**Hand-over after the customer visit**

The customer sells home goods online under its own brand and wants a robot vacuum with mop pads, 200,000 a year. It is a premium product: cost counts, but bad reviews and returns cost more. It travels by courier, so the packed robot must survive 0.8 m drops. Owners must be able to change or clean everything that wears or catches hair without tools.

It works daily in homes at 5 to 40 °C, on hard floors and carpet, among hair, grit and water.

Targets:
- pass under furniture 110 mm high and between chair legs 400 mm apart
- weigh 5 kg at most
- cross 20 mm thresholds
- keep carpets up to 8 mm high dry
- mop to within 10 mm of the skirting board along one side
- drive at 0.25 m/s or more
- closed-inlet suction of at least 25 kPa
- hold 0.25 l of dust and 70 ml of water between dock visits
- run for an hour on a charge in the ordinary setting
- draw 160 W at most from a 14.4 V pack
- find its way in the dark, and never drive down a stair

The customer's dock exists, and its washing tray will be made to suit us. Measured from the robot's centre line and the floor, the dock has:
- two charging contacts, 22 mm to each side and 62.5 mm up, at 20 V
- a suction mouth for the dust, 123.5 mm to the robot's left and 38.5 mm up
- a water nozzle, 29 mm to the left and 40 mm up

IEC 60335-2-2 applies to the appliance and UN 38.3 to the battery in transport.

The maker has toolmaking, plastics and rubber moulding, casting, presses, sheet metal, machining, printing for trials and board assembly. Regular suppliers cover springs, bearings, motors, cells, textiles and fasteners.

---

**Getting round the house**

I measure x to the robot's left, y to the rear and z up from the floor, from the body's centre. All sizes are in mm.

I choose a round body, 350 across, with both driven wheels on its middle line, so it turns on the spot. A square front would allow a wider suction mouth, but its corners would lie 175 × √2 = 247 from the centre. It would need 495 to turn, and the chair legs give 400. The top is at 81.5. A camera alone would keep it there but needs light, so I add a lidar under a cap, which brings the height to 97.

The belly clears the floor by 10. On a 20 threshold, fixed wheels would hang in the air. Each wheel therefore sits on a sprung arm, pivoted 58 ahead of the axle, which drops 30 degrees, or 30 mm. In front, the belly ends in a 60 degree lead-in that reaches the bumper's lower edge at 22.2.

A tyre of 36 radius meets the threshold's square edge at 64 degrees, where plain grip would need a friction of 2. So each tyre has 12 lugs, 3 high, that hook over the edge. An edge that reaches the foot of the lugs takes up 10.3 degrees of the tyre's rim, and the gaps are 12 degrees wide. They run straight across, because two staggered rows would close each other's gaps to the edge. On a flat floor the tyre dips by 36 × (1 - cos 6°) = 0.2 between lugs.

The tyres are 72 across. At 80 rpm they give 0.30 m/s, through four spur stages of 65:1 from a 370-size motor. Suppose the pads drag with 12 N × 0.6 = 7 N and rolling takes 0.15 × 41 N = 6 N. The two wheels give 2 × 0.3 N m / 0.036 m = 17 N at their rating. Each shaft runs in an 8 × 11 × 6 bronze bush. With 20 N on the tyre, 9.6 inboard of the bush's middle, and the stub 11.2 outboard of it, the bush carries 37 N, or 0.8 MPa.

**Picking up**

The order from front to rear is caster, battery, roller, bin, fan. Battery and bin leave 69 between them, which holds one 40 mm roller in its guard but not two. The roller's housing floats on two hinge pins, about 5 up and 1.6 down, and carries its own motor. At 1,300 rpm and 0.08 N m the roller takes 11 W. The motor is a 20 W one, so the 0.2 N m peak, 27 W, must stay brief. A side brush on the right reaches about 45 past the rim.

The fan is a bought 90 W unit rated at 30 kPa. Its nozzle is 2.2 cm² inside, and the eight exhaust slots add up to 5.9 cm², so the air slows before it leaves. Two bars across the fan's eye keep fingers out.

**Mopping to the wall, and not on the carpet**

A dragged cloth doesn't scrub, so the pads spin. One disc as wide as the 270 path would have to start behind the suction head at y 2.5 and would end at y 272, nearly 100 outside the body. Two pads of 138 fit. Their axes are 132 apart, so the fringes overlap by 6 and leave no streak.

A spring presses each pad down with about 6 N. With a friction of 0.6 and a mean radius of 49.5 that asks for 0.18 N m, which is the drive's rating at 260 rpm, through 27.9:1. That leaves nothing in hand, so a wet pad's friction has to be measured before the motor is settled. Two ball bearings, 34.5 apart, hold each pad's drive.

Fixed pads would end 40 short of the flank. I put the right pad's gear case on an arm that swings 41 degrees and brings the pad's edge to x -176, 1 past the body. A spring pulls the arm out and a crank pushes it in, so it yields at a wall. Stowed, the spring pulls with up to 7 N on a 44 lever, and the floor's drag on the turning pad pushes the arm outward too, with 0.18 N m. The crank's pin meets the arm 24.6 from its pivot, so it takes (0.31 + 0.18) N m / 0.0246 m = 20 N. The crank works hardest on the way, about 15 degrees out. There the arm's torque is 0.42 N m and the crank turns 3.4 times as fast as the arm, so it needs 0.12 N m of the gearmotor's 0.15, plus the friction at pin and pivot, which I haven't worked out yet. At the stowed end the crank points straight at the lever, so the spring can't turn it back.

For carpet the pads must rise. A lift motor for each pad would add two drives and their wiring. Instead the pad's own motor runs backward: first the floor and then a rubber ring hold the spindle back, and its lugs climb two helical slots, 12 in 120 degrees. The first 1.5 takes up the pad's float, and the cloth rises 10.5. I estimate 8 N mm to climb against 30 N mm from the ring, still to be tested.

With the pads up, nothing supports the rear. A sintered counterweight ahead moves the centre of mass by 0.28 kg × 120 / 4.2 kg = 8. I estimate that it then lies 7 ahead of the axle with a full tank. That is a small margin, and a full bin takes nearly 1 of it, so the controller starts gently and the balance must be checked on scales.

**Making 200,000 a year**

Nearly all structure is injection moulded, with walls mostly 1.4 to 3.3 thick, 0.6 degrees of draft on tall walls, and fillets of about half the wall.
- Chassis and bottom cover enclose the battery, so they are flame-rated PC-ABS. The visible shell is plain PC-ABS.
- Gear cases are glass-filled nylon, for stiff shaft centres.
- Gears are acetal and nylon. The small motor pinions are metal injection moulded in stainless steel.
- The roller's core is sawn from extruded ABS tube, because a moulded one, 163 long, would need a tapered bore.
- Gaskets and pad backings are die-cut.
- The tank and its lid are polypropylene, welded together.

Motors, fan, lidar, pump, sensors, bearings, magnets, filter and battery pack are bought.

**Wires, water and the order of building**

The main board lies over the battery. A small board at the rear drives the mops, the swing and the pump, and one sleeved lead joins the two. Leads to the wheel arms, the roller and the swing arm hang in free bows. Silicone hoses run from the dock's inlet to the tank, then through a two-channel pump to each pad. The upper shell carries no lead or hose, so everything but the battery is plugged in on the open chassis.

Floor sensors, caster and mop drives go in first, then fan, ducts and tank, then brush, wheels and roller, then the electronics. Shell, bumper, battery and bottom cover close the robot. With the side brush off, five screws free the bottom cover, and with it the battery. The owner opens the roller guard with two latches, pulls the brush off its snap, pulls the pads off their magnets and lifts out the bin. Brush and pads can travel beside the robot in the carton.

**Check against the brief**

- Furniture at 110: met, 97.
- Chair legs at 400: met, 350, or about 363 with the soft bristles. In a turn on the spot the stowed pads sweep 386.
- 5 kg: 4.2 kg by estimate, to be weighed.
- 20 threshold: missed with the present wheel drives, and my main doubt. It passes under the bumper, and the lugs can hook over its edge. But lifting half the robot takes up to 20.5 N × 32 mm = 0.66 N m, over twice the drives' rating and a tenth above the 0.6 N m that they can give briefly. It also puts 0.66 N m / 0.014 m = 47 N on the last gear's teeth, which are only 3.4 wide. So motor, current limit, gear widths and cases have to be worked out together. Once the wheels are over, the threshold also lifts the robot by its raised pads, which clear only 10.5, and the tyres keep only their soft springs' push. Pad lift and wheel springs therefore need reworking too. Lugs and drives must both be proved on a square edge, and may cost noise, weight and running time.
- 8 mm carpet: to be tested. The 10.5 of lift leaves 2.5 if tyres and caster both sink right in. But the caster is lightly loaded. If it rides on top of the pile, the robot tilts back, and the pads' rear edge touches once the tyres sink by more than 4. The controller therefore sends the robot over the carpets first, with pads that have dried since their last wash, and keeps it off them afterwards, which may leave rooms beyond a carpet unmopped. Whether the pads dry in the dock from one day to the next must be tried.
- Skirting within 10: met on the right side, as long as the robot steers within 11 of the wall. At full swing the spring pulls with only 1 to 2 N, so its hold on the pad needs a test.
- 0.25 m/s: met at the rated speed, 0.30, with the present wheel drives. The stronger ones must still reach 0.25.
- 25 kPa: the fan is rated at 30. Leakage on the way to the mouth is to be tested.
- Dust and water: met by volume. The bin holds about 0.3 l, and the tank 42.7 cm² × 2.1 cm = 90 ml to the brim. How full the bin packs before suction falls is to be tested.
- An hour's running: to be tested. The pack holds 14.4 V × 5.2 Ah = 75 Wh, so the average must stay below 75 W. Full power lasts 28 minutes.
- 160 W: to be tested. The rated inputs of fan, drives, lidar, pump and obstacle sensor already reach 160 W without the boards, so the controller holds the fan back when every drive is loaded.
- Darkness: lidar and a structured-light sensor bring their own light. Navigation is to be tested.
- Stairs: to be tested. All four cliff sensors lie ahead of the axle, so the robot may reverse only over floor it has just crossed.
- Dock: met, with contacts, dust door and water inlet at the given places.
- Care without tools: missed in part. Roller, brush, pads, bin and filter come out by hand, but tyres and battery, which also wear, need a screwdriver. Whether an owner can pull out the caster's snapped-in roller is to be tested. The bottom cover needs a battery door with a hand latch that still holds the pack in a drop. The door can't rely on its rear edge, where only 62 - 59.5 = 2.5 of cover would remain beside the guard's opening. A wheel would have to slide 7.5 inward off its shaft and has 2 of room, so now its whole arm must come out from below, after bottom cover, bumper and shell, since its spring and leads come off from above. I ask the buyer: may changing tyres take a screwdriver, and that much work?
- Courier drops, IEC 60335-2-2, UN 38.3, and heat, cold, grit and water: to be tested. So is daily use, which wears the brushed motors and the gears.
- Cost: not costed.

**Still stuck at the threshold**

The model that follows still has the weaker wheel drives and the screwed-in battery. Stronger drives, a way over the threshold for the pads and a battery door hold up release. The tyre change waits for the buyer's answer.

design.py (build123d, millimetres) builds the pieces and their assembly, and ends with product, the parts list, where each made piece names the folder of its shop programs. Its other words: bodies: what moves as one, the first standing still; joins: how the copies of a body hold; joints: a tree, each at 0 in the pose drawn; stops: copies that meet at the end of a range; couples: gears, screws, belts and cables; followers: pushed along until they touch; rolls: how it runs on the floor; springs: their two ends; cables: drawn only; order: each copy with the way it comes from, and how far; show: about six seconds of the product at work; along: threaded on before the wire is fixed; bends: pressed aside as the other moves; limbs: a latch, tab or flap that bends as part of its piece; yearly: how many are made in a year; spec: the ratings, loads, sizes and flows of such a product; drives: what moves each axis; tools: tool points with their payload. Part 1 of 5:

FILE: design.py
"""Its front is -y and its own right side is -x."""

from collections import defaultdict, namedtuple
from math import acos, atan2, cos, degrees, dist, hypot, pi, radians, sin, sqrt, tan

from build123d import *


# ---------------------------------------------------------------- mouldings and screws
DRAFT, LOW_WALL = 0.6, 3  # walls up to LOW_WALL high need no draft
SHUT = 3  # the lean of edges along which a mould's halves shut on each other
STOUT, SKIN, WALL, THIN = 2.8, 2.4, 2, 1.5
FILLET, THIN_FILLET = 1.2, 0.8  # in inside corners, half the wall
GATE_ROOM, CHASSIS_GATE, BIN_GATE = 0.5, (120, 10), (0, 25)  # a gate's scar stands up to GATE_ROOM proud, and its neighbour leaves it room
RIB_R, RIB_GRIP, RIB_ROOM = 0.6, 0.09, 0.08  # crush ribs: radius, interference on the diameter, and the gap between them
Screw = namedtuple("Screw", "d pilot clear boss head")
LARGE, SMALL = Screw(2.9, 2.3, 3.2, 3.2, 5.5), Screw(2.2, 1.7, 2.5, 2.4, 4.2)  # thread-forming; boss is a radius
ORIGIN = (0, 0)
ACROSS, ALONG = Plane.YZ, Plane.XZ  # sketches (y, z) drawn out along x, and (x, z) drawn out along -y

# ---------------------------------------------------------------- body
RIM, NOSE, TAIL, CHASSIS_NOSE = 175, 165.5, 172.2, 162.5  # radii
BELLY, PLATEAU, COVER_TOP, SKIRT = 10, 14, 21.2, 22.2  # heights
FLOOR_LOW, FLOOR, DECK_LOW, DECK, TOP, HEIGHT = 24.5, 27, 75.5, 78.5, 81.5, 97
RAMP_FOOT, RAMP_BLEND = 141, 118
CHIN, CHIN_SLOPE, CHIN_RISE = 22, 60, 1.5  # the lead-in for thresholds: half its sector and its slope in degrees, and how far its lip and the strip rise
STEP_FOOT, STEP_HEAD, STEP_BLEND = 19.5, 29, 14
WAIST_FRONT, WAIST, WAIST_SLANT = -4, 7, 42  # the notch behind the bumper's ends: y, y, angle
COVER_SCREWS = [(74.5, -115.5), (-93.5, -119), (-147.5, 27.5), (-101.5, 27.5), (144.5, 56)]
WELL_R, WELL_SEAT, WELL_TOP = 4, 17.5, 19
TOWERS = [(-155, 57), (0, 151.5), (135, 98), (64, -139), (-64, -139), (83, -70), (-83, -70)]
TOWER_BORE, TOWER_TOP = 3.6, 66
LABEL = (-53.5, 53.5, -99, -62, 6)
KEEL_HALF, KEEL_END = 10, 39
FRONT_WALLS, REAR_WALLS, WALL_TOP = ((-60, -25), (-13, -1), (-155, -149)), ((7, 33), (51, 67), (119, 126), (145, 173)), 74  # angles
HEEL_HALF, HEEL_FRONT, HEEL_LOW, HEEL_SLOT = 12, 143, 16.5, (-6.7, 6.7, 162, 168.5)
WEIGHT, WEIGHT_HEIGHT, WEIGHT_SCREW = (-39.5, 39.5, -135, -105, 3), 18, (33, -113)
LID_R, LID_FRONT, LID_JOG, LID_MAGNETS = 161, -38, (108, 122, 8), [(125, 70), (-125, 70)]  # the seam jogs: x, x, by y

# ---------------------------------------------------------------- bumper and windows
BUMPER_TRAVEL, BUMPER_END, BUMPER_LIP = 3, 2, 167.5
STRIP_IN, STRIP_NOTCH, STRIP_TOP, STRIP_SCREW_R = 165.8, 167.5, 24.2, 169
STRIP_KNEE = NOSE + BUMPER_TRAVEL + 0.4
STRIP_SCREW_ANGLES, STRIP_SLOT = (-4.6, -34, -62, -118, -152, -175.4), 0.7  # the screws' holes are so much longer along the radius
STRIP_NOTCH_ANGLES = ((-14.5, -6), (-75.5, -65.5), (-114.5, -98.5), (-174, -165.5))
BUMPER_WALL, BUMPER_BOSS_TOP, BUMPER_CEILING = 3.3, 33, 78.7
GUIDE_PEG, GUIDE_PEG_D, GUIDE_TONGUE = (82, -132), 5, (151, -53)
BUMPER_SPRING, BUMPER_SEAT, CRADLE_BACK = (17, 39), -169.5, -151.5  # (x, z), y, y
FLAG, FLAG_TIP, FORK_SCREW, FORK_SEAT = (50, 42), -145, (50, -136), 38
Window = namedtuple("Window", "x z width height round", defaults=[0.3])  # round: the corners' radius, as a share of the shorter side
FRONT_WINDOW, SIDE_WINDOW, REAR_WINDOW = Window(0, 57, 96, 20), Window(12, 44, 16, 14), Window(0, 62.5, 66, 15, 0.42)
DUST_DOOR, SIDE_WINDOW_ANGLE, PANE = Window(123.5, 38.5, 20, 22), -90, 1.2
GRILLE, GRILLE_SLOTS, GRILLE_PITCH, BLIND_DEPTH = Window(-57, 29.5, 34, 2.2), 8, 3.6, 0.8  # its twin on the left is blind
REAR_PANEL, BEACON_OPENING = (37, 73, 10), Window(0, 64, 20, 13)  # the seam round the panel: half width, top, radius
CONTACT, CONTACT_SEAT, CONTACT_SHEET, CONTACT_PORT = (22, 164.5), 58.2, 0.5, (12, 7)
INLET, INLET_MOUTH, INLET_R, INLET_LENGTH = (29, 40), 168.8, 4, 8.5  # (x, z), y

# ---------------------------------------------------------------- sensors
CLIFFS = [((51.5, -147.5), 19), ((-51.5, -147.5), -19), ((154.7, -24.7), 81), ((-154.7, -24.7), -81)]
CLIFF_WINDOW, SENSOR_SEAT, SENSOR_FLANGE = (18, 9), 19, 20.6
CARPET, CARPET_R = (-31.5, -151), 6.5
SENSOR_NECK, SENSOR_SOCKET = (10, 6), (4.4, 2.6)  # the neck is pressed through the floor, and its socket is plugged from above
CAMERA_SCREW, CAMERA_SEAT, CAMERA_FACE = (31, -141), 50, -160
WALL_SENSOR_SCREW, WALL_SENSOR_SEAT = (-153.5, 3), 36
LIFT_SWITCHES, SWITCH_D = [(42, 64), (-42, 120)], 6
LIDAR, LIDAR_EARS, LIDAR_SEAT, LIDAR_TOP = (0, -38), 28, 65, 71
TURRET_R, TURRET_BORE, PILLAR_R, PILLAR_ANGLES, PILLAR_D, PILLAR_FOOT = 37.4, 28.8, 32.8, (90, 210, 330), 6, 4.4
TURRET_TRAVEL, TURRET_RING, TURRET_FORK, TURRET_SPRING = 1.2, (29.8, 38, 73.3, 75.3), (-48, -1.5), (-57, -11, 73.2)  # ring: r, r, z, z; the spring's rear end
BIN_SWITCH, BIN_SWITCH_SEAT, BIN_MAGNET_Z = (-33, 64), 33, 37
SPEAKER, SPEAKER_R = (92, -106), 14

# ---------------------------------------------------------------- gears and their cases
FINE, COARSE, SHIFT, BACKLASH = 0.5, 0.8, 0.3, 0.18  # modules; pinions are shifted out and wheels in
FACE, GEAR_LENGTH, END_PLAY, SHAFT_FLAT, PINION_LEAD_IN = 3.4, 7.3, 0.15, 0.3, 0.8  # SHAFT_FLAT is the depth of the flat
CASE_FLOOR, CASE_DEPTH, CASE_TOP, CASE_MARGIN, MOTOR_ROOM = 2, 9.6, 11.1, 2.2, 14
PIN_D, PIN_LENGTH, PIN_GRIP, PIN_CHAMFER, LID_PEG, LID_PEG_LENGTH = 2, 12, 0.02, 0.2, 2, 3  # the pegs find their holes before the lid meets the pins
PIN_PLAY, PEG_PLAY, CASE_FILLET = 0.12, 0.25, 0.6  # the fillet round a case's floor ends short of the gears' tips
WEB, GEAR_HUB_R, GATE_R = 1.8, 2.5, 3.8  # GATE_R: from a gear's axis to its gate
JOURNAL, HEX, HEX_START, SHAFT_END, STUB, STUB_LENGTH = 8, 6, 14.8, 22.3, 6, 1.1
ROLLER_STUB = 1.9  # longer than the other stubs, since it runs fastest; all gears, pins and stubs are greased
SQUARE, SQUARE_END, SQUARE_PLAY, ROLLER_TILT = 5.4, 21, 0.5, 8  # the roller's drive; its play lets the roller be tilted so far to take it out
BUSH_D, BUSH_LENGTH, NECK_R, NECK_LIP, LEAD_IN = 11, 6, 7.2, 1.2, 1.3
Gear = namedtuple("Gear", "name wheel module pinion pinion_module")
PINION, ROLLER_PINION = Gear("Motor pinion", 14, FINE, 14, FINE), Gear("Roller pinion", 14, FINE, 14, FINE)
FIRST, SECOND = Gear("First gear", 30, FINE, 14, FINE), Gear("Second gear", 39, FINE, 14, FINE)
THIRD, STEP = Gear("Third gear", 52, FINE, 12, COARSE), Gear("Step gear", 57, FINE, 20, COARSE)
OUTPUT, ROLLER_GEAR, SLEEVE = Gear("Output gear", 35, COARSE, 0, 0), Gear("Roller gear", 30, COARSE, 0, 0), Gear("Lift sleeve", 42, COARSE, 0, 0)
Motor = namedtuple("Motor", "name d length boss shaft screws thread screw")  # screws: how far apart its two tapped holes are
CAN_370 = Motor("Motor", 24.4, 30.8, 6.4, 2, 17, 3, "Motor screw")  # the face of a standard 370 can
CAN_395 = Motor("Roller motor", 27.7, 47, 10, 2.3, 16, 2.5, "Roller motor screw")  # the face of a standard 385 or 395 can
WHEEL_MOTOR = CAN_370._replace(name="Wheel motor")
# A train runs from the output to the motor: its gears, the angle from each axis to the next, and its lid's screws and pegs as (axis, angle).
Train = namedtuple("Train", "gears angles motor screws pegs")
WHEEL_TRAIN = Train((OUTPUT, THIRD, SECOND, FIRST, PINION), (172, 188, 125, 186), WHEEL_MOTOR, ((0, 70), (0, 268), (4, 75), (4, 215)), ((0, 90), (4, 98)))
BRUSH_TRAIN = Train((OUTPUT, THIRD, FIRST, PINION), (-12, 20, 10), CAN_370, ((0, 250), (3, 75), (3, -30)), ((0, 272), (3, 52)))
MOP_TRAIN = Train((SLEEVE, THIRD, FIRST, PINION), (-12, 48, -45), CAN_370, ((0, 215), (0, 100), (3, -68), (2, 80)), ((0, 118), (3, -92)))
ROLLER_TRAIN = Train((ROLLER_GEAR, STEP, ROLLER_PINION), (64, 64), CAN_395, ((0, -25), (2, 150), (2, -22)), ((0, 165), (2, 2)))

# ---------------------------------------------------------------- wheels
TRACK, TYRE_R, TYRE_WIDTH, LUGS, LUG_DEPTH, LUG_ANGLE, WHEEL_R = 240, 36, 20, 12, 3, 18, 29
LUG_RIBS, LUG_RIB_HEIGHT, FENDER, FENDER_SEAM = 4, 0.3, (-45.5, -39.5), 126  # the fender is a flat bar ahead of the tyre: y, y; x
ARM_X = 130.6  # inboard face of the gear case
WHEEL_GAP = (108, 144.5, -46, 18, 136, 39.5)  # the opening: x, x, y, y, and x, y of its narrower rear part
PIVOT, WHEEL_DROP, SLEEVE_LENGTH = (-58, 26.5), 30, 19.6  # (y, z), degrees
HORN, HORN_STOP, WHEEL_SPRING_X, WHEEL_SPRING_POST, PEG_R = (-60, 70.5), -33.8, 138.5, 35, 1.6
SPRING_PEG = (-70, 67)  # (y, z): ahead of the pivot, so that the spring keeps its lever as the wheel drops
BRACKET_SCREWS, BRACKET_LOW, BRACKET_SEAT, BRACKET_EYES = [(119, -72.3), (132.2, -72.3)], 20.6, 22, (106.2, 110.7, 140.5, 145)
HOOD_HIGH, HOOD_LOW = 73.2, 60
HOOD_WALL_END, HOOD_TONGUE, HOOD_LIP = -28.2, (111, 130, -45), (142.6, -54.5, -8.5)  # the edges of a wheel hood's roof: y; x, x, y; x, y, y
DROP_SWITCH, DROP_SWITCH_SEAT, PLUNGER, PLUNGER_STROKE = (102, -20), 38.3, (-14.2, 3), 2.3  # the plunger's tip is (y, z) from the screw
CASTER, CASTER_WELL, CASTER_TRAIL, CASTER_R, CASTER_WIDTH = (0, -132.5), 24.5, 9.5, 13, 23
CASTER_ROOF, STEM_D, STEM_GRIP, STEM_KNURL, STEM_LENGTH, STEM_HEAD, CASTER_AXLE = 33.5, 4, 0.04, 6, 20, (3.5, 1.5), 3

# ---------------------------------------------------------------- roller and side brush
ROLLER, ROLLER_R, ROLLER_MID, ROLLER_LENGTH = (-35, 19.6), 20, -3.5, 163  # (y, z): the floating head's weight bends the vanes by 0.4 on the floor
VANES, VANE_TWIST, VANE_CROWN, CORE_R, ROLLER_BODY_R, CAP_R = 6, 62, 14, 11, 13, 13.5
NUB_R, NUB_PITCH, NUBS = 0.7, 16, 4  # on each wing of a vane
GUARD, GUARD_LOW, MOUTH = (-104.5, 104.5, -58.5, 2.5, 12), 3.4, (-90.5, 83, -49.2, -21)
GUARD_SLITS, LIP_TABS, LATCH_X = (-54, -27, 0, 27, 56), (-74, -19.5, 19.5, 74), 47  # from the roller's middle
GUARD_ARROW, SEAM, SEAM_DEPTH, LIP_TAB, LIP_STUD = (24, 28, -6.5), 0.6, 0.3, (8, 5, 11.5), 10.1  # arrow: tip, base, y; tab: width, from, to
RAMP_BACK, GUARD_WALL = -12.6, 1.4
LATCH, LATCH_LOW, LATCH_TOP, LATCH_TRAVEL = (33, -11.5, -0.5), 4.8, 9.5, 3
LATCH_POST, LATCH_NOSE, LATCH_SCREW, LATCH_SEAT, LATCH_SPRING_AT = (2, 5, 4.6), 2.2, 11.6, 12.3, (-11, 13.2)  # outward from the pocket's middle
HINGE, HINGE_X, SINK, FLOAT, FLANGE, TROUGH = (12, 17), 81, 2, 6.4, 19, (-92, 83.5)  # the head sinks and floats by so many degrees
DUCT, DUCT_END, LIP_REACH, GUARD_HOOKS, REST = Window(ROLLER_MID, 38, 68, 13), -4, 11.8, [(-95.3, -54.5), (88, -54.5)], (96, -62)
REST_TAB = FLANGE + (HINGE[0] - REST[1] + 0.9) * sin(radians(SINK))
ROLLER_HOOD, DUCT_WINDOW = (-70, 33), 41  # the hood's ends, and half the width of the windows through which the duct leaves it
ROLLER_MOUNTS, HOOD_ROOF, GUARD_BLADES = [(-9, 25.3), (-49.5, 40.3)], 52, [(65, -6.5), (-72, -6.5)]
BRUSH, BRUSH_HUB_R, BRUSH_ANGLE, DISH = (-114, -93), 13.5, -91, (30, 42, 17)
TUFT_ROOT, TUFT_LENGTH, TUFT_WIDTH = (26.2, 14.8), 44, 18
HUB_LOW, TUFT_Z, TUFT_DROOP = 3.5, 6.7, 14  # left free, the tufts would end 4.4 under the floor
BRUSH_CASE_ANGLE, BRUSH_EARS = -33, [(8, -24), (63, -2)]

# ---------------------------------------------------------------- mops
PAD, PAD_R, PAD_BORE, PAD_HUB_R, PAD_GAP, PAD_LIFT = (66, 105), 69, 22, 18.5, 71.5, 10.5
PAD_FLOAT, HUB_TOP, KEEPER_HEAD, SPOUT_LOW = 1.5, 4.7, 2.4, 23
STROKE = PAD_LIFT + PAD_FLOAT
PILE, BACKING, DISC_LOW, DISC_R, DRIP_R, POST_TOP = 3.5, 1, 5, 62, 24.7, 23.5
GUTTER, GUTTER_HEIGHT, DRAINS = 6.4, 2.6, 12
DRIVE_TOP, MOP_ANGLE, MOP_EARS = 40.1, 118, [(-8, 25), (26, 24), (30, -25)]
SPINDLE_R, SPINDLE_LOW, LUG_R, LUG_Z, LIFT_TURN, LUG_ROOM = 5, 8.5, 1.5, 42.3, 120, 17
SLEEVE_TOP, MOP_SPRING_ENDS, MOP_NECK_R, DRAG_R = 57, (POST_TOP + KEEPER_HEAD + 3, 40.8), 13.7, 6.28
DRAG_Z, RELIEF_R, NECK_PLAY = 23, 4.65, 0.5
SWING, SWING_RANGE, LEVER_ANGLE, LEVER_LENGTH = (-86.5, 50), 41, 125, 47
CRANK_PLACE, CRANK_PIN_R, CRANK_RANGE, CRANK_VANE, SWING_SEAT = (30, 160), 2, 165, (10.5, 40), 48  # from the swing pivot
CRANK_LOW, CRANK_HIGH, SWING_PIN, SWING_PIN_LOW, SWING_RELIEF = 41.5, 46.4, 28, 22, 3.5
SOLE, SOLE_LENGTH = 1.5, 30  # the swing arm is so much thicker, so far from its pivot
SWING_POSTS, SWING_ANCHOR, SWING_SPRING_Z = [(-124, 46.5), (-141, 76), (-97.5, 43.5)], (-155, 26), 33.8

# ---------------------------------------------------------------- air, water and electrics
BAY, BAY_WALL, BIN_TOP, BIN_WALL = (98, 6.5, 31, 57, 57), 2.2, 76, 2.2  # half width, front, corner's y, rear half width, rear
OUTLET, FILTER, FILTER_FACE = Window(0, 63.5, 66, 8), (84, 12, 44, 69.5), 54.7
BIN_RIM, BIN_CATCHES, CATCH_Z, PORT, FLAP = 75, 47, 66.7, Window(75, 36.6, 18.5, 12.4), Window(75, 37.7, 25, 16.5)
INLET_FLAP, FLAP_ROOT, EYE_D, EYE_BARS = Window(DUCT.x, 39.8, 74, 20), 2.7, 26, (-4.4, 4.4)
FAN, FAN_R, VOLUTE, NOZZLE = (0, 96), 33, (40, 55), (-33, -13, 134)
FAN_COVER, FAN_POSTS = (57.3, 71), [(40, 74), (-40, 74), (24, 127)]
EXHAUST_TOP, EXHAUST_SCREWS = 58, [(0, 134.7), (-60, 137)]
DUST_PORT, DUST_MOUTH, DUST_WIDTH, TANK_LOW, TANK_TOP, DUST_SCREWS = (76, 45), -0.4, 30, 48, 71, [(30, 19), (62, -19)]
DOOR_FLAT, DOOR_GAP, DOOR_FOAM = 171.6, 2.2, 3  # a flat inside the shell, on which the duct's gasket bears
TANK_POSTS, TANK_BARBS, OVERFLOW, OVERFLOW_D = [(66, 75), (84, 138)], [(102, 124), (91, 116)], (121, 77), 5
SPIGOT_R, BARB_R, SPIGOT_BORE, SPIGOT_LENGTH = 1.25, 1.45, 1.2, 6  # for silicone hose of 2 x 3
TANK_RIBS = [((104, 51), (162, 51)), ((117, 67), (155.5, 67)), ((128, 51), (128, 67))]
PUMP, PUMP_R, PUMP_SCREW, PUMP_SEAT, VENT = (21, 148), 10, (14.5, 160.5), 35, (110, 70)
BATTERY, BATTERY_Y, BATTERY_LOW, BATTERY_LEAD = (135, 37.6), -81.4, 14, (74.4, -64, 18.6)
BOARD, BOARD_Z, BOARD_SCREWS = 1.6, 58, [(-44, -112), (50, -112), (106, -80)]
SHIELD, SHIELD_TOP, ANTENNA, ANTENNA_LEAD = (-38, 44, -127, -84, 4), 68, (0, -123), (37.7, -129.4)
KEYS, KEY_PITCH, KEY_SWITCH, KEY_BOARD_Z, KEY_SCREWS = (0, -108), 15, 5, 70.5, [(29, -108), (-29, -108)]  # KEY_SWITCH is the height of a PTS645SH50 tact switch
REAR_BOARD_Z, REAR_SCREWS = 62, [(-16, 139), (-58, 152)]
MAIN_SOCKETS = {"battery": (52, -79.5), "fan": (-67, -79.5), "trunk": (-47, -77), "roller": (38, -78.5), "lidar": (-20, -78.5), "keys": (8, -78.5),
                "right wheel": (-63, -91), "side brush": (-55, -104), "right sensors": (-47, -97), "front right": (-47, -123),
                "left wheel": (97, -88), "left sensors": (108, -95), "speaker": (86, -118), "front left": (69, -121), "obstacle": (53, -122)}
REAR_SOCKETS = {"trunk": (-30, 130), "right pad": (-67, 136), "swing": (-59, 136), "switches": (-48.5, 139), "left pad": (-13, 146.5), "pump": (-13, 131), "contacts": (-21, 155.6)}
KEY_SOCKET, SOCKET_PEG = (8, -92), 1.7  # the power sockets' pegs stand this far behind their middles


# ---------------------------------------------------------------- sketches and features
def toward(start, length, angle):
    """The point that lies length from start, at angle degrees from +X."""
    return (start[0] + length * cos(radians(angle)), start[1] + length * sin(radians(angle)))


def bearing_of(start, end):
    return degrees(atan2(end[1] - start[1], end[0] - start[0]))


def both(*points):
    """The points and their mirror images across the centre line."""
    return [(side * p[0], *p[1:]) for p in points for side in (1, -1)]


def disc(r, at=(0, 0)):
    with BuildSketch() as s:
        with Locations(at[:2]):
            Circle(r)
    return s.sketch


def discs(r, points):
    return [disc(r, at) for at in points]


def outline(*corners):
    """A polygon; a corner (x, y, r) is rounded."""
    area = sum(a[0] * b[1] - a[1] * b[0] for a, b in zip(corners, corners[1:] + corners[:1]))
    with BuildSketch() as s:
        Polygon(*[c[:2] for c in (corners if area > 0 else corners[::-1])], align=None)
        for x, y, r in (c for c in corners if len(c) > 2 and c[2]):
            fillet(s.vertices().sort_by_distance((x, y, 0))[0], r)
    return s.sketch


def oblong(x0, x1, y0, y1, r=0):
    with BuildSketch() as s:
        with Locations(((x0 + x1) / 2, (y0 + y1) / 2)):
            RectangleRounded(abs(x1 - x0), abs(y1 - y0), r) if r else Rectangle(abs(x1 - x0), abs(y1 - y0))
    return s.sketch


def oval(at, length, width, angle=0):
    with BuildSketch() as s:
        with Locations(at[:2]):
            SlotOverall(length, width, rotation=angle)
    return s.sketch


def bar(a, b, width):
    """A straight rib from a to b."""
    with BuildSketch() as s:
        with Locations(((a[0] + b[0]) / 2, (a[1] + b[1]) / 2)):
            Rectangle(dist(a, b), width, rotation=bearing_of(a, b))
    return s.sketch


def hexagon(flats):
    with BuildSketch() as s:
        RegularPolygon(flats / 2, 6, major_radius=False)
    return s.sketch


def crush_ribs(d, side, count=6):
    """Ribs that grip a ring of diameter d from outside (side 1) or inside (side -1), and take up the moulding's scatter."""
    return discs(RIB_R, [toward(ORIGIN, (d - side * RIB_GRIP) / 2 + side * RIB_R, (k + 0.25) * 360 / count) for k in range(count)])


def ribbed(d, count=6):
    """The seat for a ring of diameter d: a clear bore with crush ribs."""
    return disc(d / 2 + RIB_ROOM) - crush_ribs(d, 1, count)


def sector(r0, r1, a0, a1, at=(0, 0)):
    """Part of a ring, from angle a0 to a1."""
    with BuildSketch() as s:
        with BuildLine():
            for r in (r0, r1):
                CenterArc(at, r, a0, a1 - a0)
            for a in (a0, a1):
                Line(toward(at, r0, a), toward(at, r1, a))
        make_face()
    return s.sketch


def belt(*circles):
    """The outline of a band laid round circles (x, y, r)."""
    reach = lambda c, a: c[0] * cos(radians(a)) + c[1] * sin(radians(a)) + c[2]
    touched = [max(circles, key=lambda c: reach(c, a)) for a in range(0, 360, 3)]
    ring = [c for c, before in zip(touched, touched[-1:] + touched) if c != before]
    spans = list(zip(ring, ring[1:] + ring[:1]))
    normals = [bearing_of(a, b) - degrees(acos((a[2] - b[2]) / dist(a[:2], b[:2]))) for a, b in spans]
    with BuildSketch() as s:
        with BuildLine():
            for (a, b), normal, before in zip(spans, normals, normals[-1:] + normals):
                CenterArc(a[:2], a[2], before, (normal - before) % 360)
                Line(toward(a, a[2], normal), toward(b, b[2], normal))
        make_face()
    return s.sketch


def flipped(sketch):
    """The sketch's mirror image across the centre line."""
    return sketch.mirror(Plane.YZ)


def pair(sketch):
    return [sketch, flipped(sketch)]


def prisms(sketches, z0, z1, draft=None, on=Plane.XY):
    """Extrusions that are true at z0 and lean in toward z1; low ones have no draft."""
    draft = (DRAFT if abs(z1 - z0) > LOW_WALL else 0) if draft is None else draft
    solids = []
    for sketch in sketches if isinstance(sketches, list) else [sketches]:
        for face in sketch.faces():
            solid = Solid.extrude(face.moved(Pos(0, 0, z0)), (0, 0, z1 - z0))
            if draft:
                sides = [f for f in solid.faces() if abs(f.normal_at().Z) < 0.5]
                solid = solid.draft(sides, Plane((0, 0, z0), z_dir=(0, 0, z1 - z0)), draft)
            solids.append(solid.moved(on.location))
    return solids


def prism(sketch, z0, z1, draft=None, on=Plane.XY):
    return prisms(sketch, z0, z1, draft, on)[0]


def pad(sketches, z0, z1, draft=None, on=Plane.XY):
    """Adds an extrusion to the part being built."""
    add(prisms(sketches, z0, z1, draft, on))


def pocket(sketches, z0, z1, draft=None, on=Plane.XY):
    """Cuts an extrusion from the part being built, entering at z0."""
    add(prisms(sketches, z0, z1, draft, on), mode=Mode.SUBTRACT)


def holes(d, points, z0, z1, draft=0, on=Plane.XY):
    pocket(discs(d / 2, points), z0, z1, draft, on)


def spun(*profile, at=(0, 0)):
    """A body of revolution about an upright axis, from its (r, z) or (r, z, fillet) corners."""
    with BuildPart() as p:
        revolve(outline(*profile).moved(Plane.XZ.location), Axis.Z)
    return p.part.solid().moved(Pos(*at))


def cut(shapes):
    add(shapes, mode=Mode.SUBTRACT)


def edges_at(shape, z):
    """The edges that lie level at the height z."""
    return shape.edges().filter_by(lambda edge: all(abs((edge @ u).Z - z) < 0.001 for u in (0, 0.5, 1)))


def room(sketch, z0, z1, r):
    """What a pocket takes away, entering at z0, with a fillet round its floor."""
    solid = prism(sketch, z0, z1)
    return solid.fillet(r, edges_at(solid, z1))


def rooted(wall, z, r):
    """A wall that stands or hangs at z, with a fillet round its foot and a sole that is sunk in the face."""
    foot = min(wall.faces(), key=lambda face: abs(face.center().Z - z))
    sole = Solid.extrude(Face(foot.outer_wire().offset_2d(r + 0.1, Kind.INTERSECTION)), foot.normal_at() * 0.4)
    joined = (wall + sole).solid()
    return joined.fillet(r, edges_at(joined, z).filter_by(lambda edge: foot.distance_to(edge @ 0.5) < 0.01))


def rooted_pad(sketches, z0, z1, r=FILLET):
    add([rooted(wall, z0, r) for wall in prisms(sketches, z0, z1)])


def teeth(count, module, shift):
    """A spur gear's outline, 20 degrees, with a tooth on +X."""
    pitch = module * count / 2
    base, tip, root = pitch * cos(radians(20)), pitch + module * (1 + shift), pitch - module * (1.25 - shift)
    involute = lambda r: tan(acos(base / r)) - acos(base / r)
    thick = module * (pi / 2 + 2 * shift * tan(radians(20)) - BACKLASH / 2)
    half = lambda r: degrees(thick / (2 * pitch) + involute(pitch) - involute(max(r, base)))
    flank = (root, (max(root, base) + tip) / 2, tip)
    rising = [toward(ORIGIN, r, -half(r)) for r in flank]
    falling = [toward(ORIGIN, r, half(r)) for r in flank[::-1]]
    with BuildLine() as tooth:
        ThreePointArc(*rising)
        Line(rising[-1], falling[0])
        ThreePointArc(*falling)
        Line(falling[-1], toward(ORIGIN, root, 360 / count - half(root)))
    return Face(Wire([edge.rotate(Axis.Z, k * 360 / count) for k in range(count) for edge in tooth.edges()]))


def bosses(points, z0, z1, screw):
    pad(discs(screw.boss, points), z0, z1)


def pilots(points, z0, z1, screw):
    """Holes for thread-forming screws, entering at z0 with a lead-in."""
    holes(screw.pilot + 0.08, points, z0, z1, None)
    way = 1 if z1 > z0 else -1
    cut([spun((0, z0), (screw.d / 2, z0), (screw.pilot / 2 - 0.1, z0 + way * 0.5), (0, z0 + way * 0.5), at=p) for p in points])


def lead_ins(d, points, z, way, size=0.3):
    """Chamfers at z on the mouths of holes that run up (way 1) or down (-1)."""
    cut([spun((0, z), (d / 2 + size, z), (d / 2 - 0.1, z + way * (size + 0.1)), (0, z + way * (size + 0.1)), at=p) for p in points])


def spigot(at, z, way):
    """A barbed spigot for a hose, standing up (way 1) or hanging (-1) from z."""
    tip = z + way * SPIGOT_LENGTH
    return spun((0, z), (SPIGOT_R, z), (SPIGOT_R, tip - way * 2.8), (BARB_R, tip - way * 2.6), (SPIGOT_R - 0.2, tip), (0, tip), at=at)


def shrunk(sketch, by):
    return Face(sketch.faces()[0].outer_wire().offset_2d(-by, Kind.INTERSECTION)) if by else sketch


def drum(r, low=SKIRT, high=TOP, edge=0):
    """The body's round form, r at the skirt and leaning in with the draft."""
    at = lambda z: r - (z - SKIRT) * tan(radians(DRAFT))
    return spun((0, low), (at(low), low), (at(high), high, edge), (0, high))


# ---------------------------------------------------------------- bottom cover
def cover_plan():
    tip_r = 12
    tip = (0, PAD[1] - sqrt((PAD_GAP + tip_r) ** 2 - PAD[0] ** 2))
    left_pad, right_pad = both(PAD)
    slant = toward((NOSE, WAIST), 8.3, WAIST_SLANT)
    corner = toward(ORIGIN, TAIL, bearing_of(ORIGIN, slant))
    left_end, right_end = toward(ORIGIN, TAIL, 29.5), toward(ORIGIN, TAIL, 160.6)
    cusp = toward(left_pad, PAD_GAP, bearing_of(left_pad, tip))
    with BuildSketch() as s:
        with BuildLine():
            ThreePointArc((-NOSE, 0), (0, -NOSE), (NOSE, 0))
            Polyline((NOSE, 0), (NOSE, WAIST), corner)
            RadiusArc(corner, left_end, -TAIL)
            Line(left_end, toward(left_pad, PAD_GAP, -30))
            ThreePointArc(toward(left_pad, PAD_GAP, -30), toward(left_pad, PAD_GAP, -90), cusp)
            ThreePointArc(cusp, toward(tip, tip_r, 90), (-cusp[0], cusp[1]))
            RadiusArc((-cusp[0], cusp[1]), toward(right_pad, PAD_GAP, -90), PAD_GAP)
            Line(toward(right_pad, PAD_GAP, -90), (-122, PAD[1] - PAD_GAP))
            TangentArc((-122, PAD[1] - PAD_GAP), right_end, tangent=(-1, 0))
            RadiusArc(right_end, (-corner[0], corner[1]), -TAIL)
            Polyline((-corner[0], corner[1]), (-NOSE, WAIST), (-NOSE, 0))
        make_face()
    return s.sketch


def brush_dish(inset):
    low, slope = BELLY + inset * STOUT / WALL - 1, inset * 0.4
    return spun((0, low), (DISH[1] + 1.7 + slope, low), (DISH[0] + slope, DISH[2] + inset, 8 + inset), (0, DISH[2] + inset), at=BRUSH)


def front_sector(half):
    return sector(NOSE - 6, 2 * RIM, -90 - half, -90 + half)


def chin_room(inset):
    """What the lead-in takes off the cover's front: a threshold that passes under the bumper meets this slope and not the rim."""
    low, high = PLATEAU, FLOOR_LOW + 2
    r = lambda z: NOSE - inset * 0.9 + (z - SKIRT) / tan(radians(CHIN_SLOPE))
    return spun((r(low), low), (RIM, low), (RIM, high), (r(high), high)) & prism(front_sector(CHIN + inset * 0.3), low - 1, high + 1, SHUT)


def cover_form(inset):
    """The bottom cover as a solid, or what lies inset inside it."""
    low, slope = BELLY + inset * STOUT / WALL, inset * 0.4
    foot, head, high = STEP_FOOT - slope, STEP_HEAD - slope, PLATEAU + inset
    top = FLOOR_LOW + (1 if inset else 0)
    with BuildPart() as p:
        add(spun((0, low), (RAMP_FOOT - slope / 2, low, RAMP_BLEND - inset), (NOSE - slope / 2, COVER_TOP - WALL - 0.3 + inset), (RIM + 5, COVER_TOP - WALL - 0.2 + inset), (RIM + 5, top), (0, top)))
        add(prism(shrunk(cover_plan(), inset * 0.9), top, 5), mode=Mode.INTERSECT)
        cut(chin_room(inset))
        # the step up to the mops, round the left pad, and the keel that crosses it
        rise = [(foot - 5, low - 2, 0), (foot - 5, low - 0.1, 0), (foot, low - 0.1, STEP_BLEND - inset), (head, high, STEP_BLEND + inset), (PAD[1], high, 0), (PAD[1], low - 2, 0)]
        step = prism(outline(*rise), -RIM, PAD[0], 0, ACROSS)
        bend = spun(*[(PAD[1] - y, z, r) for y, z, r in rise], at=PAD) & Pos(PAD[0] + 50, PAD[1] - 50) * Solid.make_box(100, 100, 60, Plane((-50, -50, -30)))
        keel = prism(oblong(-KEEL_HALF + inset, KEEL_HALF - inset, 0, KEEL_END - inset), 20, 5)
        cut([step - keel, bend])
        # the dish round the side brush, the caster's well and the slope behind it
        cut(brush_dish(inset))
        pocket(disc(CASTER_WELL + 0.3 + inset * 0.8, CASTER), 5, 30)
        cut(Solid.extrude(disc(CASTER_WELL - 0.5 + inset * 0.8, (0, CASTER[1] + 8.7)).face().moved(Pos(0, 0, low - 1)), (0, -8.7, 6.5)))
        # recesses for the sensors and the screws
        seat, grow = SENSOR_SEAT + inset * 0.8, inset * 0.8
        pocket([oval(at, 21 + 2 * grow, 12 + 2 * grow, angle) for at, angle in CLIFFS if at != CLIFFS[1][0]], seat, 5, -10)
        pocket(belt((-54.5, -145, 8.6 + grow), (-32, -151.5, 8.4 + grow)), seat, 5, -20)
        pocket(discs(WELL_R + 0.1 + inset * 0.75, COVER_SCREWS), 5, WELL_SEAT + inset * 0.75)
    return p.part


def wheel_gap():
    x0, x1, y0, y1, x2, y2 = WHEEL_GAP
    return outline((x0, y0), (x1, y0), (x1, y1), (x2, y1), (x2, y2), (x0, y2))


def strip_room():
    """Where the bumper's strip passes over the cover's front and over the lead-in's lip."""
    over = prism(outline((-2 * RIM, COVER_TOP), (17.5, COVER_TOP), (18, FLOOR_LOW), (-2 * RIM, FLOOR_LOW)), -2 * RIM, 2 * RIM, 0, ACROSS)
    return over - prism(front_sector(CHIN + 1) - disc(NOSE - 3), COVER_TOP, COVER_TOP + CHIN_RISE, SHUT)


def make_bottom_cover():
    with BuildPart() as p:
        add(cover_form(0))
        cut(cover_form(WALL))
        cut(strip_room())
        # ribs under the battery, the bumper's tongues and the roller's hinge pins
        pad([bar((x, BATTERY_Y - 15), (x, BATTERY_Y + 15), 1.2) for x in (-55, -20, 20, 55)], BELLY + 1, BATTERY_LOW)
        pad([oval((x + 4.2 * (1 if x > 0 else -1), y), 8, 1.4, 90) for x, y in both(GUIDE_PEG)] + [oval(at, 8, 1.4, 90) for at in both(GUIDE_TONGUE)], 18, SKIRT - 0.2)
        pad([oblong(x - 2, x + 2, HINGE[0] - 0.8, HINGE[0] + 0.8) for x, in both((HINGE_X + 3,))], BELLY + 1, HINGE[1] - 2.15)
        # off the floor the roller's housing sinks onto two rests, and two posts keep the wheels' pivot pins in
        rests = prisms(pair(oblong(REST[0] - 2, 103.5, REST[1] - 0.9, REST[1] + 0.9)), BELLY + 2, FLANGE)
        posts = prisms(pair(oblong(102.8, 104.7, REST[1] - 1.2, PIVOT[0] + 1.5)), BELLY + 2, PIVOT[1])
        add([rib - brush_dish(1) for rib in rests + posts])
        # openings
        pocket(pair(wheel_gap()), 5, 30, 0)
        pocket(oblong(GUARD[0] - 1, GUARD[1] + 1, GUARD[2] - 1, GUARD[3] + 1.3, GUARD[4] + 1), 5, 30, 0)
        holes(2 * BRUSH_HUB_R + 3.5, [BRUSH], 5, 30)
        pocket([oval(at, *CLIFF_WINDOW, angle) for at, angle in CLIFFS] + [disc(CARPET_R + 0.2, CARPET)], SENSOR_SEAT - 1, 30, 0)
        holes(LARGE.clear, COVER_SCREWS, WELL_SEAT - 1, 30)
        # label field, a notch for a fingernail behind the guard, and the docking catch behind the keel
        pocket(oval((0, GUARD[3] + 1.3), 10, 4), BELLY, BELLY + 0.6)
        pocket(oblong(*LABEL), BELLY, BELLY + 0.4)
        pocket([oblong(-KEEL_HALF + 0.4, KEEL_HALF - 0.4, y0, y1) for y0, y1 in ((KEEL_END + 0.3, KEEL_END + 1.8), (KEEL_END + 2.8, KEEL_END + 6.5))], PLATEAU, PLATEAU + 1)
        pocket(oblong(-6.5, 6.5, 48.5, 58, 1.5), PLATEAU, PLATEAU + 0.6)
    return p.part


# ---------------------------------------------------------------- bumper
def strip_screws():
    return [toward(ORIGIN, STRIP_SCREW_R, a) for a in STRIP_SCREW_ANGLES]


def bumper_plan():
    """What lies ahead of the bumper's slanted ends."""
    inner, outer = (NOSE - 5, BUMPER_END - 11), (RIM - SKIN, BUMPER_END)
    return outline(inner, outer, (RIM + 5, BUMPER_END), (RIM + 5, -RIM - 5), (-RIM - 5, -RIM - 5), (-RIM - 5, BUMPER_END), (-outer[0], outer[1]), (-inner[0], inner[1]))


def window_plan(w, grow=0):
    return oblong(w.x - w.width / 2 - grow, w.x + w.width / 2 + grow, w.z - w.height / 2 - grow, w.z + w.height / 2 + grow, min(w.height, w.width) * w.round + grow / 2)


def window_seat(w, way=1):
    """The recess for a pane and the opening behind it, toward the front (1) or the rear (-1). Its ends are notched for the scar of a moulded pane's gate."""
    reach, plan = w.width / 2 + GATE_ROOM, window_plan(w, 0.15)
    if w != DUST_DOOR:
        plan += oblong(w.x - reach, w.x + reach, w.z - 2.4, w.z + 2.4)
    recess = prism(plan, way * 90, way * (RIM + 30), 0, ALONG) - drum(RIM - PANE)
    return [recess, prism(window_plan(w, -2), way * 90, way * (RIM + 30), 0, ALONG) - drum(RIM - BUMPER_WALL - 0.1)]


def pane(w, way=1):
    with BuildPart() as p:
        pad(window_plan(w), way * 90, way * (RIM + 5), 0, ALONG)
        add(drum(RIM), mode=Mode.INTERSECT)
        cut(drum(RIM - PANE))
    return p.part


def make_front_window():
    return pane(FRONT_WINDOW)


def make_side_window():
    return pane(SIDE_WINDOW)


def contact_ports():
    return prisms([oval((x, REAR_WINDOW.z), *CONTACT_PORT) for x, _ in both(CONTACT)], -140, -RIM - 30, 0, ALONG)


def make_rear_window():
    with BuildPart() as p:
        add(pane(REAR_WINDOW, -1))
        cut(contact_ports())
    return p.part


def make_dust_door():
    return pane(DUST_DOOR, -1)


def make_bumper():
    with BuildPart() as p:
        add(drum(RIM, high=TOP - 0.4, edge=3))
        cut([drum(RIM - SKIN, SKIRT - 1, STRIP_TOP + 0.2), drum(RIM - BUMPER_WALL) & spun((0, 0), (RIM, 0), (RIM, BUMPER_CEILING - 1.3), (BUMPER_LIP, BUMPER_CEILING), (0, BUMPER_CEILING))])
        holes(2 * BUMPER_LIP, [ORIGIN], SKIRT, TOP)
        add(prism(bumper_plan(), SKIRT - 1, TOP, 0), mode=Mode.INTERSECT)
        cut(window_seat(FRONT_WINDOW) + [s.rotate(Axis.Z, SIDE_WINDOW_ANGLE) for s in window_seat(SIDE_WINDOW)])
        # bosses for the strip, tied to the wall
        ties = [bar(toward(ORIGIN, STRIP_SCREW_R, a), toward(ORIGIN, RIM - 1.5, a), 2.4) for a in STRIP_SCREW_ANGLES]
        pad(discs(SMALL.boss + 0.1, strip_screws()) + ties, BUMPER_BOSS_TOP, STRIP_TOP)
        pilots(strip_screws(), STRIP_TOP, BUMPER_BOSS_TOP - 1, SMALL)
        # spring seats and the flags for the switches
        pad(discs(3.3, both(BUMPER_SPRING)), RIM - 3, -BUMPER_SEAT, None, ALONG)
        pad(discs(1.9, both(BUMPER_SPRING)), -BUMPER_SEAT, -BUMPER_SEAT - 4, None, ALONG)
        pad([oblong(x - 0.9, x + 0.9, z - 2.5, z + 2.5) for x, z in both(FLAG)], sqrt((RIM - 1.6) ** 2 - FLAG[0] ** 2), -FLAG_TIP, None, ALONG)
    return p.part


def strip_step(z, knee, half):
    """A step on the strip's front, level from its inner edge to the knee, and sloping from there down to z."""
    return spun((STRIP_IN, z), (knee + 1.8, z), (knee, z + CHIN_RISE), (STRIP_IN, z + CHIN_RISE)) & prism(front_sector(half), z, z + CHIN_RISE)


def make_bumper_strip():
    """Its two slots run on the pegs. A knock from ahead slides both; a knock on a flank turns the bumper about one peg, and the other side's flag enters its fork."""
    x, y = GUIDE_PEG
    tongues = pair(oblong(x - 6, x + 6, y - 20, y + 5, 3)) + pair(oblong(GUIDE_TONGUE[0] - 3, NOSE, GUIDE_TONGUE[1] - 7, GUIDE_TONGUE[1] + 3, 2))
    with BuildPart() as p:
        pad(disc(TAIL + 0.1) - disc(STRIP_IN), SKIRT, STRIP_TOP)
        pad([t & disc(TAIL - 2) for t in tongues], SKIRT, STRIP_TOP)
        add(prism(bumper_plan(), SKIRT, STRIP_TOP), mode=Mode.INTERSECT)
        # at the front it is cranked up over the cover's lip
        add(strip_step(STRIP_TOP, STRIP_KNEE + 0.6, CHIN + 3.2))
        cut(strip_step(SKIRT, STRIP_KNEE, CHIN + 2.5))
        pocket([sector(STRIP_IN - 1, STRIP_NOTCH, *angles) for angles in STRIP_NOTCH_ANGLES], SKIRT, STRIP_TOP + CHIN_RISE, 0)
        pocket([oval((px, py - BUMPER_TRAVEL / 2), GUIDE_PEG_D + BUMPER_TRAVEL, GUIDE_PEG_D + 0.3, 90) for px, py in both(GUIDE_PEG)], SKIRT, STRIP_TOP)
        for d, top in ((SMALL.clear, STRIP_TOP), (SMALL.head + 0.3, SKIRT + 1)):  # slots, since strip and bumper don't shrink alike
            pocket([oval(at, d + STRIP_SLOT, d, a) for at, a in zip(strip_screws(), STRIP_SCREW_ANGLES)], SKIRT, top)
    return p.part


# ---------------------------------------------------------------- upper shell, lid, turret and keys
def bay_corners(inset, slant):
    half, front, corner, rear_half, rear = BAY
    return [(half - inset, front + inset, 6 - inset), (half - inset, corner - 0.55 * inset - 1.2 * slant, 8 - inset), (rear_half - 0.3 * inset - 1.9 * slant, rear - inset, 8 - inset)]


def bay_plan(inset=0, slant=0):
    """The bin's bay; slant draws its two slanted sides further in."""
    right = bay_corners(inset, slant)
    return outline(*right, *[(-x, y, r) for x, y, r in right[::-1]])


def dust_frame():
    """The dust duct's own axes: X runs from the bin's slanted side to the rear wall."""
    half, _, corner, rear_half, rear = BAY
    return Location(DUST_PORT, bearing_of((rear_half, rear), (half, corner)) + 90)


def top_plan(way):
    """The part of the top behind the seam (way 1) or ahead of it (-1), between the rim and the turret."""
    (x0, x1, jog), y = LID_JOG, LID_FRONT + way * 0.3
    half = [(x0, y, 12), (x1, y + jog, 12), (RIM, y + jog, 0), (RIM, way * RIM, 0)]
    return (disc(LID_R - 0.4) & outline(*half, *[(-px, py, r) for px, py, r in half[::-1]])) - disc(TURRET_R + 0.4, LIDAR)


def waist_plan(inset):
    x, y = NOSE - inset, WAIST + inset * 0.45
    far = toward((x, y), 30, WAIST_SLANT)
    right = [(x, -30), (x, y), far, (far[0], RIM + 20)]
    return outline(*right, *[(-px, py) for px, py in right[::-1]])


def lidar_screws():
    return [(LIDAR[0] + dx, LIDAR[1] + dy) for dx in (-LIDAR_EARS, LIDAR_EARS) for dy in (-LIDAR_EARS, LIDAR_EARS)]


def pillars(at=LIDAR):
    return [toward(at, PILLAR_R, a) for a in PILLAR_ANGLES]


def bay_room():
    """With three ribs against which the gaskets press the bin, and notches for the tabs of its lid."""
    half, front, _, _, rear = BAY
    ribs = discs(2, both((70, front - 1.65)) + [(-half - 1.65, 19)])
    notches = [oblong(x - 5.7, x + 5.7, y - 3.9, y + 3.9) for x, y in both((BIN_CATCHES, front), (BIN_CATCHES, rear))]
    return prism(bay_plan() - ribs, TOP, FLOOR + 0.2).fuse(*prisms(notches, TOP, CATCH_Z - 3.5, SHUT))


def bay_windows():
    """Where the air passes the bay's wall: from the roller, to the fan and to the dust duct."""
    half = DUST_WIDTH / 2 + 1.7
    return [prism(oblong(DUCT.x - DUCT_WINDOW, DUCT.x + DUCT_WINDOW, 0, 12), FLOOR, 51, SHUT), prism(oblong(-42, 42, BAY[4] - 5, BAY[4] + 6), FLOOR, FAN_COVER[1] + 2, SHUT),
            prism(oblong(-4, 6, -half, half).moved(dust_frame()), TANK_LOW + 1.7, FLOOR, -SHUT)]


def behind_bumper():
    """The shell has a wall only behind the bumper's ends."""
    plan = oblong(-2 * RIM, 2 * RIM, WAIST_FRONT, 2 * RIM)
    return prism(plan, DECK_LOW, 0, SHUT) + prism(plan, DECK_LOW, HEIGHT)


def grille_slots(side):
    return [oval((side * GRILLE.x, GRILLE.z + k * GRILLE_PITCH), GRILLE.width, GRILLE.height) for k in range(GRILLE_SLOTS)]


def rear_openings():
    """Dock window, dust door, exhaust grille, contacts and water inlet."""
    through = prisms(grille_slots(1) + [disc(INLET_R - 1, INLET)], -140, -RIM - 30, 0, ALONG) + contact_ports()
    return [window_seat(REAR_WINDOW, -1)[0], window_seat(BEACON_OPENING, -1)[1]] + window_seat(DUST_DOOR, -1) + [s - drum(RIM - SKIN - 1) for s in through]


def rear_marks():
    """The blind grille, the seam round the rear panel, and the dish that leads the dock's nozzle to the inlet."""
    (half, top, r), (x, z) = REAR_PANEL, INLET
    panel = lambda g: oblong(-half - g, half + g, 0, top + g, r + g)
    dish = spun((0, RIM - 1.5), (INLET_R - 0.5, RIM - 1.5), (INLET_R + 4.5, RIM + 0.5), (0, RIM + 0.5)).moved(Plane((0, 0, z), z_dir=(x, sqrt(RIM ** 2 - x ** 2), 0)).location)
    blind = [s - drum(RIM - BLIND_DEPTH) for s in prisms(grille_slots(-1), -140, -RIM - 5, 0, ALONG)]
    return blind + [prism(panel(SEAM / 2) - panel(-SEAM / 2), -140, -RIM - 5, 0, ALONG) - drum(RIM - SEAM_DEPTH, SKIRT - 1), dish]


def pillar_slots(play, width):
    return [oval((x, y + TURRET_TRAVEL / 2), width + TURRET_TRAVEL, width + play, 90) for x, y in pillars()]

def make_upper_shell():
    rear = behind_bumper()
    ledge, step = BUMPER_LIP + 0.3, BUMPER_LIP - BUMPER_TRAVEL - 0.5
    front = spun((0, DECK_LOW), (ledge, DECK_LOW), (ledge, DECK_LOW + WALL), (step, DECK_LOW + WALL), (step - 0.1, TOP, 1), (0, TOP))
    with BuildPart() as p:
        add(drum(RIM, edge=3) & prism(waist_plan(0), SKIRT, TOP))
        add(rear, mode=Mode.INTERSECT)
        cut(drum(RIM - SKIN, SKIRT - 1, DECK, 1) & prism(waist_plan(SKIN), SKIRT - 1, DECK))
        add([front - rear, door_flat()])
        # the recess for lid and front cover, with a notch for a finger and seats for the magnets
        pad(disc(LID_R + 3) + disc(9, (0, LID_R - 1)), DECK, DECK_LOW)
        pocket((disc(LID_R) + disc(7, (0, LID_R - 1))) - disc(TURRET_R, LIDAR), TOP, DECK)
        holes(6.1, LID_MAGNETS, DECK, DECK - 1.1)
        holes(8, [CHASSIS_GATE], DECK_LOW, DECK_LOW + GATE_ROOM)
        # the bin's bay hangs from the deck, open where the air passes
        rooted_pad(bay_plan(-BAY_WALL), DECK_LOW, FLOOR + 0.2)
        cut(bay_room())
        cut(bay_windows())
        # turret and keys
        pad(disc(TURRET_R, LIDAR) - disc(TURRET_R - 1.6, LIDAR) + disc(2.1, toward(LIDAR, TURRET_R - 2.3, 270)), TOP, TOP + 2)
        holes(2 * (TURRET_R - WALL), [LIDAR], DECK_LOW, DECK)
        holes(2 * TURRET_BORE, [LIDAR], DECK, TOP)
        pocket(pillar_slots(0.3, PILLAR_FOOT), DECK, TOP)
        pocket(pillar_slots(0.3, PILLAR_FOOT + 1), DECK_LOW, DECK)
        pocket([sector(PILLAR_R, TURRET_R + 1, a - 7, a + 7, LIDAR) for a in PILLAR_ANGLES], TOP, TOP + 2)
        x, y, z = TURRET_SPRING
        pad(oblong(x - 1.4, x + 1.4, y, y + 2.4), DECK_LOW, z - 1.5)  # the seat of the turret's spring
        pocket(oval(KEYS, 3 * KEY_PITCH + 5.6, 17.6), DECK_LOW, DECK)
        bosses(TOWERS, DECK, TOWER_TOP, LARGE)
        pilots(TOWERS, TOWER_TOP, DECK_LOW, LARGE)
        cut(rear_openings())
        cut(rear_marks())
    return p.part


def make_lid():
    with BuildPart() as p:
        pad(top_plan(1), DECK, TOP - 0.1)
        holes(6.1, LID_MAGNETS, DECK, DECK + 1.1)
    return p.part


def make_front_cover():
    with BuildPart() as p:
        pad(top_plan(-1), DECK, TOP - 0.1)
        pocket(oval(KEYS, 3 * KEY_PITCH + 0.4, 12.4), DECK, TOP)
    return p.part


def make_lidar_cap():
    """It floats: its pillars slide on the shell, and their feet pass through slots to the turret ring."""
    low, foot = HEIGHT - 6, TURRET_RING[3]
    with BuildPart() as p:
        add(spun((0, HEIGHT), (TURRET_R - 0.1, HEIGHT, 2), (TURRET_R, low), (TURRET_R - 1.6, low), (TURRET_R - 1.8, HEIGHT - 2.2), (0, HEIGHT - 2.2)))
        pad(discs(PILLAR_D / 2 + 0.15, pillars(ORIGIN)), HEIGHT - 2.2, TOP)
        pad([bar(at, toward(ORIGIN, TURRET_R - 1, a), 4) for at, a in zip(pillars(ORIGIN), PILLAR_ANGLES)], HEIGHT - 2.2, low)
        pad(discs(PILLAR_FOOT / 2, pillars(ORIGIN)), TOP, foot)
        pilots(pillars(ORIGIN), foot, TOP, SMALL)
    return p.part


def make_turret_ring():
    """Holds the cap from under the deck. Its tab cradles the spring and carries the flag that a knock on the cap pushes into a light fork."""
    (inner, outer, low, top), (x, y, z), (fx, fy) = TURRET_RING, TURRET_SPRING, TURRET_FORK
    seat, tip = y - LATCH_SPRING.fitted, fy - 7.5 - TURRET_TRAVEL / 2
    with BuildPart() as p:
        pad(disc(outer, LIDAR) + outline((-20, seat - 10), (x, seat - 1.6), (x, tip), (-20, tip)) - disc(inner, LIDAR), top, low)
        pad(oblong(x - 3.4, x + 3.4, seat - 1.6, tip), top, z - 3.1, SHUT)
        pocket(oblong(x - 1.95, x + 1.95, seat, tip + 1), top, z - 1.9)
        pad(oblong(fx - 0.9, fx + 0.9, tip - 4, tip), low, LIDAR_SEAT + 1)
        holes(SMALL.clear, pillars(), low, top)
    return p.part


def make_keys():
    """Three keys in one silicone pad; its skirt stands on the key board."""
    length, board = 3 * KEY_PITCH, KEY_BOARD_Z + BOARD
    with BuildPart() as p:
        pad(oval(ORIGIN, length + 5, 17), DECK, board)
        pad(oval(ORIGIN, length, 12), DECK, TOP + 0.2)
        pocket(oval(ORIGIN, length + 2, 14), board, DECK - 1.2)
        pocket(oval(ORIGIN, length - 2.4, 9.6), DECK - 1.2, TOP - 1.2)
        pad(discs(1.6, [(k * KEY_PITCH, 0) for k in (-1, 0, 1)]), TOP - 1.2, board + KEY_SWITCH + 0.25)
        holes(8, [(k * KEY_PITCH, 0) for k in (-1, 0, 1)], TOP + 0.2, TOP - 0.1)
    return p.part


# ---------------------------------------------------------------- gears and their cases
def tip_radius(gear):
    return gear.module * (gear.wheel / 2 + 1 - SHIFT)


def axes(train):
    """Where a train's axes lie, from the output at the origin to the motor."""
    points = [ORIGIN]
    for gear, driver, angle in zip(train.gears, train.gears[1:], train.angles):
        points.append(toward(points[-1], gear.module * (gear.wheel + driver.pinion) / 2, angle))
    return points


def ratio(train):
    total = 1
    for gear, driver in zip(train.gears, train.gears[1:]):
        total *= gear.wheel / driver.pinion
    return total


def case_circles(train):
    radii = [tip_radius(gear) + CASE_MARGIN for gear in train.gears[:-1]] + [MOTOR_ROOM]
    return [(*at, r) for at, r in zip(axes(train), radii)]


def on_rim(train, places):
    circles = case_circles(train)
    return [toward(circles[k], circles[k][2] + 0.9, angle) for k, angle in places]


def case_screws(train):
    return on_rim(train, train.screws)


def motor_screws(train):
    return [toward(axes(train)[-1], train.motor.screws / 2, train.angles[-1] + turn) for turn in (90, -90)]


def case_plan(train):
    return belt(*case_circles(train)) + discs(SMALL.boss, case_screws(train)) + discs(LID_PEG / 2 + 1.2, on_rim(train, train.pegs))


def gate_grooves(train, z, way):
    """Grooves in floor (way -1) or lid (1), in which the scars of the gears' gates run. The wheels' backs face them in turn; the step gear is gated on its pinion."""
    for k, (gear, at) in enumerate(zip(train.gears[-2:0:-1], axes(train)[-2:0:-1])):
        if (k % 2 == 1 or gear == STEP) == (way > 0):
            pocket(disc(GATE_R + 0.9, at) - disc(GATE_R - 0.9, at), z, z + way * GATE_ROOM)


def case_features(train):
    """A flat tray for a train, with the motor's seat under its floor."""
    pad(case_plan(train), CASE_DEPTH, 0)
    cut(room(belt(*[(x, y, r - THIN) for x, y, r in case_circles(train)]), CASE_DEPTH, CASE_FLOOR, CASE_FILLET))
    pilots(case_screws(train), CASE_DEPTH, CASE_FLOOR, SMALL)
    holes(LID_PEG + PEG_PLAY, on_rim(train, train.pegs), CASE_DEPTH, CASE_DEPTH - LID_PEG_LENGTH - 0.5, None)
    holes(PIN_D - PIN_GRIP, axes(train)[1:-1], CASE_FLOOR, 0)
    lead_ins(PIN_D - PIN_GRIP, axes(train)[1:-1], CASE_FLOOR, -1)
    gate_grooves(train, CASE_FLOOR, -1)
    holes(train.motor.boss + 0.1, axes(train)[-1:], 0, CASE_FLOOR)
    holes(train.motor.thread + 0.3, motor_screws(train), 0, CASE_FLOOR)


def lid_features(train):
    pad(case_plan(train), CASE_DEPTH, CASE_TOP)
    pad(discs(2.2, axes(train)[1:-1]), CASE_TOP, CASE_TOP + 1)
    holes(PIN_D + PIN_PLAY, axes(train)[1:-1], CASE_DEPTH, CASE_TOP + 1)
    lead_ins(PIN_D + PIN_PLAY, axes(train)[1:-1], CASE_DEPTH, 1, 0.4)
    gate_grooves(train, CASE_DEPTH, 1)
    tip, r = CASE_DEPTH - LID_PEG_LENGTH, LID_PEG / 2
    add([spun((0, CASE_DEPTH), (r, CASE_DEPTH), (r - 0.03, tip + 0.4), (r - 0.4, tip), (0, tip), at=p) for p in on_rim(train, train.pegs)])
    holes(SMALL.clear, case_screws(train), CASE_DEPTH, CASE_TOP)


def neck_features(inside, outside, way):
    """The neck for the output's bush, through a wall from inside to outside."""
    seat = inside + way * BUSH_LENGTH
    rooted_pad(disc(NECK_R), outside, seat + way * NECK_LIP, THIN_FILLET)
    holes(BUSH_D + 0.4, [ORIGIN], inside, inside + way * LEAD_IN)
    pocket(ribbed(BUSH_D), inside + way * LEAD_IN, seat, 0)
    holes(JOURNAL + 0.6, [ORIGIN], seat, seat + way * NECK_LIP)


def stub_seat(inside, outside, way, stub=STUB_LENGTH):
    """The seat for the output's stub, with room for the gate's scar on its end."""
    pad(disc(STUB / 2 + 1.4), outside, outside + way * (stub - 0.1))
    holes(STUB + 0.2, [ORIGIN], inside, inside + way * (stub + GATE_ROOM))
    lead_ins(STUB + 0.2, [ORIGIN], inside, way)


def motor_flat(motor, play=0):
    """The D on the end of a motor's shaft."""
    return disc(motor.shaft / 2 + play) & oblong(-2, 2, -2, motor.shaft / 2 - SHAFT_FLAT + play)


def pinion(gear, motor):
    with BuildPart() as p:
        pad(teeth(gear.pinion, FINE, SHIFT), 0, FACE, 0)
        pocket(motor_flat(motor, 0.025), 0, FACE, 0)
        holes(motor.shaft + 0.2, [ORIGIN], 0, PINION_LEAD_IN)
    return p.part


def make_motor_pinion():
    return pinion(PINION, CAN_370)


def make_roller_pinion():
    return pinion(ROLLER_PINION, CAN_395)
